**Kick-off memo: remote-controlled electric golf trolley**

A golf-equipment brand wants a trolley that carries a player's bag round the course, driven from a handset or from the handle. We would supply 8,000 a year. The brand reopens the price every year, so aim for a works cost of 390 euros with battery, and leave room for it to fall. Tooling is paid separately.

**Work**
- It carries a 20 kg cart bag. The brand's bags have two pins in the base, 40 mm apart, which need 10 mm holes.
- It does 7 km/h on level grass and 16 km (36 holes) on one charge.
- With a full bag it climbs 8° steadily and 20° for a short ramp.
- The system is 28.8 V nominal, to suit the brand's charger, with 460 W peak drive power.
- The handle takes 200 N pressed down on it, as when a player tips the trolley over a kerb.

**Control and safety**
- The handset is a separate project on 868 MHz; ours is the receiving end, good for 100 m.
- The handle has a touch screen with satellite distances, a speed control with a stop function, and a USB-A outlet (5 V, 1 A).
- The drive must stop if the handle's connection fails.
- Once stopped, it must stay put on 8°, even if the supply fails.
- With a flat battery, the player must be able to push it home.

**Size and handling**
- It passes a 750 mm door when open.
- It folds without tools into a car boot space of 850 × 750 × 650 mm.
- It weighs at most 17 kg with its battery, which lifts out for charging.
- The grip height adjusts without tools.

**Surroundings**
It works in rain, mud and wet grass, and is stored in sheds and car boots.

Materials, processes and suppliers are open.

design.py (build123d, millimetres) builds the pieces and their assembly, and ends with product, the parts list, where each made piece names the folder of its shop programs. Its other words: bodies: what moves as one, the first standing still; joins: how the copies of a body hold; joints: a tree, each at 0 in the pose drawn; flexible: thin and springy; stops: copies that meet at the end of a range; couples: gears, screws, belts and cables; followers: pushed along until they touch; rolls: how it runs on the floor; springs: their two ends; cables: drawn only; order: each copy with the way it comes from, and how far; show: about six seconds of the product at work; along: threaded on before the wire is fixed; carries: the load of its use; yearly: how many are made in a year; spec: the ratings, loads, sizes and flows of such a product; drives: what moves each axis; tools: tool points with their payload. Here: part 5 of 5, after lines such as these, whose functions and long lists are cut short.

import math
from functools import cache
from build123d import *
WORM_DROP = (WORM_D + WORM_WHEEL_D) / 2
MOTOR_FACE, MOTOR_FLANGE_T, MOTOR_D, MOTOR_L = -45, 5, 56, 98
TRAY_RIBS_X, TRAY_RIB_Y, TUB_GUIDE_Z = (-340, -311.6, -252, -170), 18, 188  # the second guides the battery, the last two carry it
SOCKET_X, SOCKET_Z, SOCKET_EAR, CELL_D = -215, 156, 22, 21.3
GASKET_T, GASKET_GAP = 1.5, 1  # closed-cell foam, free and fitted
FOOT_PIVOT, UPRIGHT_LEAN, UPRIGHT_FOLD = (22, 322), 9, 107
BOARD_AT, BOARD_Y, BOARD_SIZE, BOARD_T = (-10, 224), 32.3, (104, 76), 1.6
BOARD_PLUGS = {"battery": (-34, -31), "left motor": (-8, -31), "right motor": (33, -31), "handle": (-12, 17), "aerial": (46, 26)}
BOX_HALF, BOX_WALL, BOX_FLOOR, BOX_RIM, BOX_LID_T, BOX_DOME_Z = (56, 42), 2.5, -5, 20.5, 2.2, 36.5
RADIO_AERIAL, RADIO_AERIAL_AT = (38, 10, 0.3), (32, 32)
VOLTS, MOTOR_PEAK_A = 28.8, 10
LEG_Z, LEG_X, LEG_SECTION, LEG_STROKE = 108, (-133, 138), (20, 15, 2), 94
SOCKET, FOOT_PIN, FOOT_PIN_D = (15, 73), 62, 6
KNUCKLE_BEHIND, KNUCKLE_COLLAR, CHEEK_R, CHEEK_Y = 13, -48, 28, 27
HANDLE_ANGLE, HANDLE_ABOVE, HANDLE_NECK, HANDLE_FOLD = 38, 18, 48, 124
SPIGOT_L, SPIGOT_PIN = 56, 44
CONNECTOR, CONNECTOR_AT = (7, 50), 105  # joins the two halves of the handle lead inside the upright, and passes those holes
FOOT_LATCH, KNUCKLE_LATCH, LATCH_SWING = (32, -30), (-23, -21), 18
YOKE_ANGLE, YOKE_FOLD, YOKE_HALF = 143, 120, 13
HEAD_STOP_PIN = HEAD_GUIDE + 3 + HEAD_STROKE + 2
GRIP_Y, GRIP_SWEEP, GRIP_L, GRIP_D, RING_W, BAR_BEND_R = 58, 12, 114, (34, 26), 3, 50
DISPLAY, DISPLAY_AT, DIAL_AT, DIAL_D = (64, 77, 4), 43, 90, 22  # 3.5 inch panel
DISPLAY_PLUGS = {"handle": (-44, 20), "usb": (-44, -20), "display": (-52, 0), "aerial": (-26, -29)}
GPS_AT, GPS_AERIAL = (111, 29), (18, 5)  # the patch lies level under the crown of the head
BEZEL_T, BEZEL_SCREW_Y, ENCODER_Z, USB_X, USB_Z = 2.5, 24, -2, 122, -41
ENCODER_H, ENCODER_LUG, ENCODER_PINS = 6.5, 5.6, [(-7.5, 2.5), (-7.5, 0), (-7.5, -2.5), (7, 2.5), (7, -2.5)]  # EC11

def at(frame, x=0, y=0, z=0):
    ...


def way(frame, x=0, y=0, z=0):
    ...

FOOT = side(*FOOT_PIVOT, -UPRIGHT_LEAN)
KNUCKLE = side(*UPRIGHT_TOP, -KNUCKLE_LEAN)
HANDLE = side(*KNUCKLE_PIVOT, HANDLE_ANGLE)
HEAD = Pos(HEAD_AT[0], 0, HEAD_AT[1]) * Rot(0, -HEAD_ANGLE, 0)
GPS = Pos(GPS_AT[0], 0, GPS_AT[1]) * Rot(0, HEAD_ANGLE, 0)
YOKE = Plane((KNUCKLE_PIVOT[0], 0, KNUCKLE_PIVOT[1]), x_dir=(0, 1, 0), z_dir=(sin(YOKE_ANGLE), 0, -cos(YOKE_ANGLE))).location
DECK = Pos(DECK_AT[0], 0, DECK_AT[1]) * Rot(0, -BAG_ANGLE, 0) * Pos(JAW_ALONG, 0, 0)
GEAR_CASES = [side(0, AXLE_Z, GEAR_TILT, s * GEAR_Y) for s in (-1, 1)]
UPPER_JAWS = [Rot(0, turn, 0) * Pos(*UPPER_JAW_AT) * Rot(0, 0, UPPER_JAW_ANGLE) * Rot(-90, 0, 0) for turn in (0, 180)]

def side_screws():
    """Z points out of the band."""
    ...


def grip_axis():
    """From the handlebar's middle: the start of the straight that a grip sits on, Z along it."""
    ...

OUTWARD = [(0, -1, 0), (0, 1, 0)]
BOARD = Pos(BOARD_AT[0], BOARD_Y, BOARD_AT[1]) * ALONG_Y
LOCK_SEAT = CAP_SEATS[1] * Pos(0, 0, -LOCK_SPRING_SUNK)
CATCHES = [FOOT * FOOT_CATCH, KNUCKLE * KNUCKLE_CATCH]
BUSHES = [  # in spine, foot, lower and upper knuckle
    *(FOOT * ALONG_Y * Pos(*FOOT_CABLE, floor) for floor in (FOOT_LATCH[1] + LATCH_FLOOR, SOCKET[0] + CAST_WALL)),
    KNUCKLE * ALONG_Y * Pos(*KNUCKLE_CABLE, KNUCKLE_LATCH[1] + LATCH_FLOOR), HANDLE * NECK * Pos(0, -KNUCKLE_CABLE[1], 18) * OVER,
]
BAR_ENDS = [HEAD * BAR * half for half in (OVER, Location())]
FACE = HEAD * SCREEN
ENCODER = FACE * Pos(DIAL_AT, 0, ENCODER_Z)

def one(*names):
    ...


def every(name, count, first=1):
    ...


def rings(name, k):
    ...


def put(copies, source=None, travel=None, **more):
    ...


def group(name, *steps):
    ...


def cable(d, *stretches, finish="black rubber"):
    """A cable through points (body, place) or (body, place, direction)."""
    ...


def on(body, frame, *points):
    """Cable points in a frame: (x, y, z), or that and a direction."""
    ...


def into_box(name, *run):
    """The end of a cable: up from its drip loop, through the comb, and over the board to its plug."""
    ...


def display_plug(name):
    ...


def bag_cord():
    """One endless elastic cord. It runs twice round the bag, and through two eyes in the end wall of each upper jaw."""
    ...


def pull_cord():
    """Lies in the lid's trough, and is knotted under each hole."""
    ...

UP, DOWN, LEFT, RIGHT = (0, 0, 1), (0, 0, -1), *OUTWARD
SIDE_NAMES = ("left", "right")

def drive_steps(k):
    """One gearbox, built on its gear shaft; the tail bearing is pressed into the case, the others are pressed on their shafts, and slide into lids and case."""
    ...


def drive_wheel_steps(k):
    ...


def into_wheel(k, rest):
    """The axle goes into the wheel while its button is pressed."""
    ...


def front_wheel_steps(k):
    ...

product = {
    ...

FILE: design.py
    # Rails: +BATT, 28.8 V (33.6 full) and 25 A at most, from the pack through its socket to J1 of the controller and the 25 A fuse F1, which D1 blows if the poles are swapped;
    #   +5V, 2 A, from the step-down converter on the controller; +12V for the gate drivers; +3V3 from a regulator on each board.
    #   The pack is charged off the trolley, through the same plug. Both boards are lacquered against damp.
    # Left and right motor, 10 A peak each: a synchronous full bridge each on the controller, plugs J2 and J3 with 13 A contacts, two cores of 1.5 mm2;
    #   their Hall encoders and thermistors on six more cores of the same cable. The controller limits the current by each bridge's shunt.
    # Brake: relay K1, when off, lays 1 ohm across each motor, so without supply the trolley can only creep (0.15 m/s on 9 degrees of grass). With supply the encoders hold the place.
    # Remote control: 868 MHz receiver on the controller, its aerial in the box's lid by J5
    # Slope sensor: on the controller.
    # Dial and its stop button, touch display, GPS receiver with its patch aerial, and USB socket: on the display board, by the handle cable from J4 (+5V, GND, two data cores, and RUN).
    #   The head holds RUN high: the button, a broken core or a loose plug lets it fall, and a latch then keeps the gate drivers shut and the brake relay off until the next start.
    #   That cable is two leads, each with its board's plug at one end and half of the in-line connector at the other; these halves pass the castings' holes, and the bushes are slit.
    #   It has slack in the upright for the handle's fold, and a loop in the head for its stroke. The last two entries are cords, not wires.
    "cables": [
        cable(7, *on("chassis", Location(), (SOCKET_X, 0, SOCKET_Z, DOWN), (SOCKET_X + 8, 0, 146), (TRAY_RIBS_X[-1], 0, 149), (-140, 0, 160), (-100, 10, 164), (-78, 32, 176), (-79, 42, 204)),
              *into_box("battery", (-40, -6, 19), (-33, -13, 27), (-34, -25, 29))),
        cable(6, ("chassis", at(GEAR_CASES[0], MOTOR_FACE - 84, MOTOR_D / 2 - WORM_DROP), (0.8, 0, 0.6)), *on("chassis", Location(), (-104, -36, 167), (-78, -18, 172), (-66, 24, 165), (-78, 62, 186), (-86, 60, 228)),
              *into_box("left motor", (-42, 13, 20), (-26, 10, 29), (-14, -2, 30), (-9, -24, 29))),
        cable(6, ("chassis", at(GEAR_CASES[1], MOTOR_FACE - 84, MOTOR_D / 2 - WORM_DROP), (0.8, 0, 0.6)), *on("chassis", Location(), (-104, 46, 167), (-92, 54, 188), (-84, 52, 219)),
              *into_box("right motor", (-42, 3, 22), (-28, -4, 28), (-10, -12, 22), (12, -17, 25), (29, -25, 29))),
        cable(4, *((body, place, tuple(-Vector(*heading))) if heading else (body, place) for body, place, *heading in into_box("handle", (-40, 21, 17), (-20, 19, 19))[::-1]),
              *on("chassis", Location(), (-78, 38, 240), (-72, 23, 214), (-26, 23, 208), (6, 15, 216), (12, 9, 240)),
              *on("chassis", BUSHES[0], (0, 0, -9, UP), (0, 0, 2, UP), (-5, 0, 36)), *on("upright", BUSHES[1], (0, 0, -5, UP), (0, 0, 2, UP)),
              *on("upright", FOOT, (-8, FOOT_PIN, -5), (0, CONNECTOR_AT - CONNECTOR[1] / 2, 0, (0, 1, 0)))),
        cable(4, *on("upright", FOOT, (0, CONNECTOR_AT + CONNECTOR[1] / 2, 0, (0, 1, 0)), (-11, 155, -6), (14, 190, 6), (-7, 230, -6)),
              *on("upright", KNUCKLE, (13, -180, 6), (-11, -140, -6), (7.5, KNUCKLE_COLLAR - SPIGOT_PIN, -4)),
              *on("upright", BUSHES[2], (0, 0, -5, UP), (0, 0, 2, UP), (-5, 0, 36)), *on("handle", BUSHES[3], (0, 0, 4, DOWN), (0, 0, -5, DOWN)),
              *on("handle", HANDLE, (HANDLE_NECK + SPIGOT_PIN, HANDLE_ABOVE + 8, -4)), *on("handle", HEAD, (-70, 0, -2), (0, 0, 4), (HEAD_STOP_PIN, 0, 8, (1, 0, 0))),
              *on("head", HEAD, (112, 2, 12), (128, 18, 12), (124, 32, 2), (116, 18, -10), (128, 8, -14)), *display_plug("handle")),
        cable(3, *on("head", HEAD, (USB_X, 0, USB_Z + 18, UP), (128, -10, -9)), *display_plug("usb")),
        cable(1.2, *on("head", HEAD * GPS, (0, -GPS_AERIAL[0] / 2, -4, LEFT)), *on("head", HEAD, (124, -24, 8), (142, -29, -6)), *display_plug("aerial")),
        cable(1.2, *on("chassis", BOARD, *((x, -z, *more) for x, z, *more in ((*RADIO_AERIAL_AT, BOX_RIM + GASKET_GAP - 0.6, DOWN), (41, 29, 12), (*BOARD_PLUGS["aerial"], BOARD_T, DOWN))))),
        cable(0.3, *on("head", FACE, (DISPLAY_AT - 26, 0, -DISPLAY[2], DOWN), (DISPLAY_AT - 20, 0, -6.5)), *on("head", ENCODER, (*DISPLAY_PLUGS["display"], -ENCODER_H, (1, 0, -0.3))), finish="orange plastic"),
        bag_cord(), pull_cord(),
    ],
    # The tyres are moulded onto their wheels, not pushed on, and the clips are threaded on the cord before its ends are joined
    "order": [
        *drive_steps(1), *drive_steps(2),
        group("controller", put("Controller box-1"), put("Controller board-1", RIGHT, 30), put(every("Board screw", 4), RIGHT, 30), put("Cable comb-1", RIGHT, 20), put("Controller gasket-1", RIGHT, 10)),
        group("controller lid", put("Controller lid-1"), put("Radio aerial-1", LEFT, 10)),
        group("power unit", put("Spine-1"), put(one("Plunger body", "Plunger ball"), DOWN, 20),
              *(step for k, name in enumerate(SIDE_NAMES, 1) for step in (put(f"@{name} drive", OUTWARD[k - 1], 30), put(every("Gear bolt", 3, 3 * k - 2), OUTWARD[k - 1], 55))),
              put("Cable bush-1", way(FOOT, y=1), 70), put("@controller", RIGHT, 60), put(every("Box screw", 4), LEFT, 30),
              put("@controller lid", RIGHT, 25), put(every("Lid screw", 4), RIGHT, 15),  # the leads are plugged in before the lid goes on
              put("Foot-1", way(FOOT, y=1), 50), put("Foot pin-1", LEFT, 45), put("Cable bush-2", way(FOOT, y=1), 65),
              put("Latch spring-1", way(CATCHES[0], -1), 30), put("Foot latch-1", way(CATCHES[0], -1), 30), put("Foot latch pin-1", LEFT, 45)),
        group("anti-tip", put("Anti-tip leg-1"), put("Leg stop pin-1", LEFT, 30), put("Leg plug-1", (1, 0, 0), 10), put("Anti-tip axle-1", LEFT, 35),
              *(put(f"Anti-tip {name}-{k}", OUTWARD[k - 1], 20) for k in (1, 2) for name in ("wheel", "washer", "screw"))),
        group("chassis", put("Tray-1"), put(every("Limiter", 9), DOWN, 50), put("Battery socket-1", UP, 50), put(every("Socket screw", 2), UP, 50), put("Hinge block-1", UP, 50), put(every("Hinge screw", 4), DOWN, 30),
              put("@anti-tip", UP, 110), put("@power unit", UP, 120), put(every("Spine screw", 5), DOWN, 50), put("Cover-1", path=[(0, 0, 140), (5, 0, 0), (0, 0, 140)]), put(every("Cover screw", 10), DOWN, 70),
              *(put(f"Side screw-{k}", way(place, z=1), 15) for k, place in enumerate(side_screws(), 1))),
        *drive_wheel_steps(1), *drive_wheel_steps(2), group("chassis on one wheel", *into_wheel(1, "@chassis")), *into_wheel(2, "@chassis on one wheel"),

        front_wheel_steps(1), front_wheel_steps(2),
        group("castor", put("Swivel housing-1"), put(rings("Swivel bearing", 1), DOWN, 15), put("Stem sleeve-1", UP, 75), put(rings("Swivel bearing", 2), UP, 40), put("Stem-1", UP, 120),
              put("Castor body-1", DOWN, 45), put("Stem nut-1", DOWN, 30)),

        group("nose", put("Nose-1"), *(put(f"Lower jaw-{k}", way(DECK, z=1), 20) for k in (1, 2)), put(every("Jaw screw", 4), way(DECK, z=-1), 60),
              put("@castor", DOWN, 40), put(every("Swivel screw", 4), DOWN, 40), put("Front axle-1", LEFT, 115),
              *(step for k, name in enumerate(SIDE_NAMES, 1) for step in (put(f"@{name} front wheel", OUTWARD[k - 1], 50), put(f"Front cap-{k}", OUTWARD[k - 1], 15), put(f"Front screw-{k}", OUTWARD[k - 1], 20)))),
        group("nose lock", put("Hinge cap-1"), put("Cap insert-1", RIGHT, 20), put(every("Lock pin", 2), RIGHT, 15), put("Nose pin-1", RIGHT, 25)),
        group("button", put("Hinge cap-2"), put("Cap insert-2", LEFT, 20)),
        put("@nose", UP, 110), put("@nose lock", LEFT, 120), put("Lock spring-1", RIGHT, 25), put("Nose clip-1", way(LOCK_SEAT, -1), 15), put("@button", RIGHT, 20),

        group("display board", put("Display board-1"), put(one("Encoder body", "Encoder shaft"), way(FACE, z=1), 10), put("Encoder seal-1", way(FACE, z=1), 20)),
        group("screen", put("Bezel-1"), put("Touch display-1", way(FACE, z=-1), 15),
              put("@display board", way(FACE, z=-1), 25), put(every("Display screw", 2), way(FACE, z=-1), 15), put("Encoder nut-1", way(FACE, z=1), 15), put("Dial-1", way(FACE, z=1), 15)),
        group("upper head", put("Upper head-1"), put("GPS aerial-1", way(HEAD, z=-1), 50), put("Clamp pad-1", way(HEAD, z=1), 25), put("Height lever-1", way(HEAD, z=1), 25), put("Lever pin-1", RIGHT, 25)),
        group("handlebar", put("Handlebar-1"), put(every("Grip ring", 2), along="Handlebar-1"), *(put(f"Grip-{k}", way(end * grip_axis(), z=1), GRIP_L + 5) for k, end in enumerate(BAR_ENDS, 1))),
        *(group(f"{name} station", put(f"Station cap-{k}"), put(f"Station screw-{k}", OUTWARD[k - 1], 25), put(f"Station nut-{k}", OUTWARD[2 - k], 12)) for k, name in enumerate(SIDE_NAMES, 1)),
        group("lower head", put("Lower head-1"), put("USB socket-1", way(HEAD, z=-1), 25), put("@handlebar", way(HEAD, z=1), 40), put(every("Bar screw", 2), way(HEAD, z=-1), 40),
              *(put(f"@{name} station", way(HEAD, z=1), 30) for name in SIDE_NAMES)),
        group("handle", put("Handle tube-1"), put("Upper knuckle-1", way(HANDLE, -1), SPIGOT_L + 5), put("Spigot pin-2", LEFT, 40), put("Cable bush-4", way(HANDLE, -1), 8), put("Head stop pin-1", LEFT, 45),
              put("@lower head", way(HEAD, z=-1), 60), put("@upper head", way(HEAD, z=1), 70), put(every("Head screw", 4), way(HEAD, z=-1), 55), put("@screen", way(FACE, z=1), 25)),
        group("bag support", put("Yoke-1"), *(put(f"Upper jaw-{k}", way(YOKE * jaw, z=1), 25) for k, jaw in enumerate(UPPER_JAWS, 1)), put(every("Jaw pin", 4), way(YOKE, z=1), 35)),
        group("upright", put("Upright-1"), put("Lead connector-1", way(FOOT, y=-1), 120), put("Lower knuckle-1", way(KNUCKLE, y=1), SPIGOT_L + 5), put("Spigot pin-1", LEFT, 40), put("Cable bush-3", way(KNUCKLE, y=1), 70), put("@handle", way(KNUCKLE, y=1), 50),
              put("Latch spring-2", way(CATCHES[1], -1), 30), put("Knuckle latch-1", way(CATCHES[1], -1), 30), put("Knuckle latch pin-1", LEFT, 55),
              put("Cheek ring-1", RIGHT, 15), put("Cheek ring-2", LEFT, 15), put("@bag support", way(YOKE, y=1), 75), put("Knuckle pin-1", LEFT, 90),
              *(step for k in (1, 2) for out in [OUTWARD[2 - k]] for step in (
                  put(every("Cheek screw", 2, 2 * k - 1), out, 15), put(f"Cheek washer-{k}", out, 10), put(f"Cheek spring-{k}", out, 10), put(f"Knuckle washer-{k}", out, 10), put(f"Knuckle screw-{k}", out, 15)))),
        put("@upright", way(FOOT, y=1), 60), put("Pinch screw-1", LEFT, 30), put("Socket pin-1", LEFT, 45), put(every("Cord clip", 2), way(YOKE, y=1), 20),
        group("battery", put("Battery tub-1"), put("Cell pack-1", UP, 110), put(every("Pack pad", 2), UP, 10), put("Battery gasket-1", UP, 50), put("Battery lid-1", UP, 60), put(every("Battery screw", 4), DOWN, 110)),
        put("@battery", UP, 130), *(put(copy, UP, 20) for copy in one("Battery catch", "Catch spring", "Catch washer", "Catch screw")),
    ],
    "show": [
        {"move": {"anti-tip": LEG_STROKE, "dial.turn": 180}, "seconds": 0.6},
        {"move": {"roll": 900}, "seconds": 1.6, "steady": True},
        {"move": {"castor": 60, "left wheel": 120, "right wheel": -120}, "seconds": 0.8},
        {"move": {"castor": 0, "anti-tip": 0, "knuckle latch": LATCH_SWING, "foot latch": LATCH_SWING}, "seconds": 0.5},
        {"move": {"handle": HANDLE_FOLD}, "seconds": 0.9},
        {"move": {"bag support": YOKE_FOLD}, "seconds": 0.6},
        {"move": {"upright": UPRIGHT_FOLD}, "seconds": 1},
    ],
    "spec": {
        "grams": 14900, "volts": VOLTS, "watts": 460,  # the mass, with the battery, is an estimate
        "loads": [{"on": "Handlebar-1", "newtons": 200, "way": DOWN}],  # more lifts the nose, bag and all
    },
}
